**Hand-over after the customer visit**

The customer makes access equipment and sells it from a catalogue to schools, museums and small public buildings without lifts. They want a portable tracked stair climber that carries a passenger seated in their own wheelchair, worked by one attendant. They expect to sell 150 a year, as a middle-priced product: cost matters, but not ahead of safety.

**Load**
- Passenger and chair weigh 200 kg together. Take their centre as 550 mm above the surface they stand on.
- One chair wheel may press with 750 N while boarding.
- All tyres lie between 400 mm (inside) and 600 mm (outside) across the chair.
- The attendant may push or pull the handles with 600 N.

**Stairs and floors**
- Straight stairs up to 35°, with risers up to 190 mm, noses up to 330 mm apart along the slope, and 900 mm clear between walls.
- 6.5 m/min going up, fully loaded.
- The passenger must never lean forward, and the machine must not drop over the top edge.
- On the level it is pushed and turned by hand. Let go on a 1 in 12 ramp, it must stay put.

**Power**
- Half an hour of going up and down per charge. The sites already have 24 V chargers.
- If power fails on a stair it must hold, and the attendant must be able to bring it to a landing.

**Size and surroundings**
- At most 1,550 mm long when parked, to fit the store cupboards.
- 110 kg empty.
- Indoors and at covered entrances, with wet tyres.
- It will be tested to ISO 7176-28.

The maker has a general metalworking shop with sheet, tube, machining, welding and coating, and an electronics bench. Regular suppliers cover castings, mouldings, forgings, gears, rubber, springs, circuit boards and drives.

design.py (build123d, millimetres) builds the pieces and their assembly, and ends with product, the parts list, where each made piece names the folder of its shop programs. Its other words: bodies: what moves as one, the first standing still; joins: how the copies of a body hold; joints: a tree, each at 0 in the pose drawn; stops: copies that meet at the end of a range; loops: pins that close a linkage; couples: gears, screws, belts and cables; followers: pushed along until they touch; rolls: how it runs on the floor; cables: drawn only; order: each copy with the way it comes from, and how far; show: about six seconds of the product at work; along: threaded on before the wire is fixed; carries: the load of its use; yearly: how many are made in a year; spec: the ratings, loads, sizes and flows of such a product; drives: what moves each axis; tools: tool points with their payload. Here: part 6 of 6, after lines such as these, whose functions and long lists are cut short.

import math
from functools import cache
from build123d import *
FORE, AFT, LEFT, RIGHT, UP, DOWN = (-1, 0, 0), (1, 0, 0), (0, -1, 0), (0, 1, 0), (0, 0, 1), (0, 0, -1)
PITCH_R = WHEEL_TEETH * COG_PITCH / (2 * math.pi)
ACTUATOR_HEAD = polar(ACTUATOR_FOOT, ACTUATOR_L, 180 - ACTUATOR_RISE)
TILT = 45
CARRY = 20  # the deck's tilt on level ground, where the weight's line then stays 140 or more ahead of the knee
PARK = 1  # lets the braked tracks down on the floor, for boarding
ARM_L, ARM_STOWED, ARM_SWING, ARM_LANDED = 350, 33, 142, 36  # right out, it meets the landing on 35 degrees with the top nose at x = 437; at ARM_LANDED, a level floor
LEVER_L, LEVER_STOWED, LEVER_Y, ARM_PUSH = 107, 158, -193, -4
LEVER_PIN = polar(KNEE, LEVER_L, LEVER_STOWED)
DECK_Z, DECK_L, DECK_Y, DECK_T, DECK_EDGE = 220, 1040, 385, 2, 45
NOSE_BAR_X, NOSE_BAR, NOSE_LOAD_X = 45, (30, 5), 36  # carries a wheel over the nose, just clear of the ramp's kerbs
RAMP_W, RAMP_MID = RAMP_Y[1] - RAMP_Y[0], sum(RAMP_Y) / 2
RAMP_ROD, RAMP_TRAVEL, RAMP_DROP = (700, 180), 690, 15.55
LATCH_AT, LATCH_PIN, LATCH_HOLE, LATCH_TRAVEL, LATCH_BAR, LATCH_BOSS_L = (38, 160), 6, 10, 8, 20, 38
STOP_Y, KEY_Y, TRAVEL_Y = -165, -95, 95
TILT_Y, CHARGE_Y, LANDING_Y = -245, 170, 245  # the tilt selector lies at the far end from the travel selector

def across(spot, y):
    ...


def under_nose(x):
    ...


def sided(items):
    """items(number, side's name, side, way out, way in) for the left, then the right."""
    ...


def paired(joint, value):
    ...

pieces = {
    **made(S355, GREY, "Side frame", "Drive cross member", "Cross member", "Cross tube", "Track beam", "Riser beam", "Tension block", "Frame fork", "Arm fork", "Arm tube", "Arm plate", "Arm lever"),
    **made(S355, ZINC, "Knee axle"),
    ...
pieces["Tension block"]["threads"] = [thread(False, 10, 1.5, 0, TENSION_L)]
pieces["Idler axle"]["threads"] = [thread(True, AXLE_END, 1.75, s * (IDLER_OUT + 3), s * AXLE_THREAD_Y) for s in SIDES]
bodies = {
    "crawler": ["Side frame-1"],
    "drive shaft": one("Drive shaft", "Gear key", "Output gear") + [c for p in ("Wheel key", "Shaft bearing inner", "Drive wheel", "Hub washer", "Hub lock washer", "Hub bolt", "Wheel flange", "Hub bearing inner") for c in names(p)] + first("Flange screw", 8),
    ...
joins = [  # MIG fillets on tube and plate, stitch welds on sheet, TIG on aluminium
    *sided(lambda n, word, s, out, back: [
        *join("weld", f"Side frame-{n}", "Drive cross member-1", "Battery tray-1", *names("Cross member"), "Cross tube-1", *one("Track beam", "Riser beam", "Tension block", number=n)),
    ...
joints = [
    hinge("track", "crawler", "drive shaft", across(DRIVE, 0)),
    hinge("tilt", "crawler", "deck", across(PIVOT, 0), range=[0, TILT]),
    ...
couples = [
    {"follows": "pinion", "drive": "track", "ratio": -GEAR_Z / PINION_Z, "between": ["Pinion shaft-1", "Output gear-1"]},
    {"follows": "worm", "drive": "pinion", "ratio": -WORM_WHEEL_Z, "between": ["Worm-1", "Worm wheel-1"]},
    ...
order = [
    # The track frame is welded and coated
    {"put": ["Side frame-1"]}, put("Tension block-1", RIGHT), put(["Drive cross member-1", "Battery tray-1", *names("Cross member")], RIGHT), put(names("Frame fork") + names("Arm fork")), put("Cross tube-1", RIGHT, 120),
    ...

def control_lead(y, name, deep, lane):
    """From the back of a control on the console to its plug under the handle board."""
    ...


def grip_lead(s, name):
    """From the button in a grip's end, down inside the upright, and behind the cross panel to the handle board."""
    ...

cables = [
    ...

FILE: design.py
    control_lead(KEY_Y, "J2", 44, 56), control_lead(STOP_Y, "J3", 44, 62), control_lead(TRAVEL_Y, "J4", 44, 56), control_lead(TILT_Y, "J5", 44, 67), control_lead(CHARGE_Y, "J6", 16, 67),
    control_lead(LANDING_Y, "J9", 44, 62), grip_lead(-1, "J7"), grip_lead(1, "J8"),
]

product = {
    "name": "Tracked wheelchair stair climber",
    "yearly": 150,
    "pieces": pieces,
    "bodies": bodies,
    "joins": joins,
    "joints": joints,
    "loops": [{"between": ["actuator rod", "deck"], "at": list(across(ACTUATOR_HEAD, 0)), "axis": list(RIGHT)},
              {"between": ["arm actuator rod", "landing arm"], "at": list(across(LEVER_PIN, LEVER_Y)), "axis": list(RIGHT)}],
    "couples": couples,
    "followers": [{"joint": "deck switch", "between": ["Deck switch plunger-1", "Castor bracket-2"], "toward": 1}],
    "stops": [{"joint": "tilt", "at": 0, "between": ["Down stop-1", "Cross member-1"]}, {"joint": "headrest", "at": 0, "between": ["Headrest cap-1", "Headrest post-1"]}],
    "drives": [
        {"joint": "track", "by": ["Motor stator-1", "Motor rotor-1"], "rated": 160, "peak": 320, "speed": 99, "brake": True},
        {"joint": "tilt", "by": ["Actuator housing-1", "Actuator rod-1"], "rated": 1650, "peak": 1650, "speed": 0.8, "brake": True},  # 8 kN on a lever of 206 mm
        {"joint": "landing arm", "by": ["Actuator housing-2", "Actuator rod-2"], "rated": 740, "peak": 740, "speed": 2.5, "brake": True}],  # 8 kN on 93 mm or more, from 35 to 95 degrees, where rocking over asks most: 400 N m. Only 265 stowed, 290 right out
    "tools": [{"on": "Deck plate-1", "at": [600, 0, DECK_Z], "payload_kg": 200}],
    "rolls": {"along": [1, 0, 0], "wheels": sided(lambda n, word, s, out, back: [[f"{word} floor wheel", f"Floor tyre-{n}"], [f"{word} castor wheel", f"Castor wheel-{n}"]])},
    "cables": cables,
    "order": order,
    "carries": [{"on": ["Deck plate-1"], "newtons": 2000}],
    "show": [
        {"move": {"tilt": PARK, **paired("latch", LATCH_TRAVEL), "headrest knob": 360}, "seconds": 0.3}, {"move": {**paired("ramp.slide", RAMP_TRAVEL), "headrest": 120}, "seconds": 1},
        {"move": {**paired("ramp.turn", RAMP_DROP), "headrest knob": 0}, "seconds": 0.6}, {"move": paired("ramp.turn", 0), "seconds": 0.5}, {"move": paired("ramp.slide", 0), "seconds": 0.8},
        {"move": paired("latch", 0), "seconds": 0.2}, {"move": {"tilt": CARRY}, "seconds": 0.7}, {"move": {"track": 540, "roll": round(3 * math.pi * PITCH_R)}, "seconds": 2, "steady": True},
        {"move": {"landing arm": ARM_LANDED}, "seconds": 0.6}, {"move": {"tilt": TILT}, "seconds": 0.8}, {"move": {"tilt": PARK}, "seconds": 1.2}, {"move": {"tilt": 0, "landing arm": 0}, "seconds": 0.5}],
    "spec": {"grams": 110000, "volts": 24, "watts": 770, "run_hours": 0.5,
             "loads": [{"on": "Deck plate-1", "newtons": 750, "way": list(DOWN), "at": [NOSE_LOAD_X, RAMP_MID, round(under_nose(NOSE_LOAD_X)[1] + DECK_T)]}]},  # a chair's heavy wheel on the nose
}
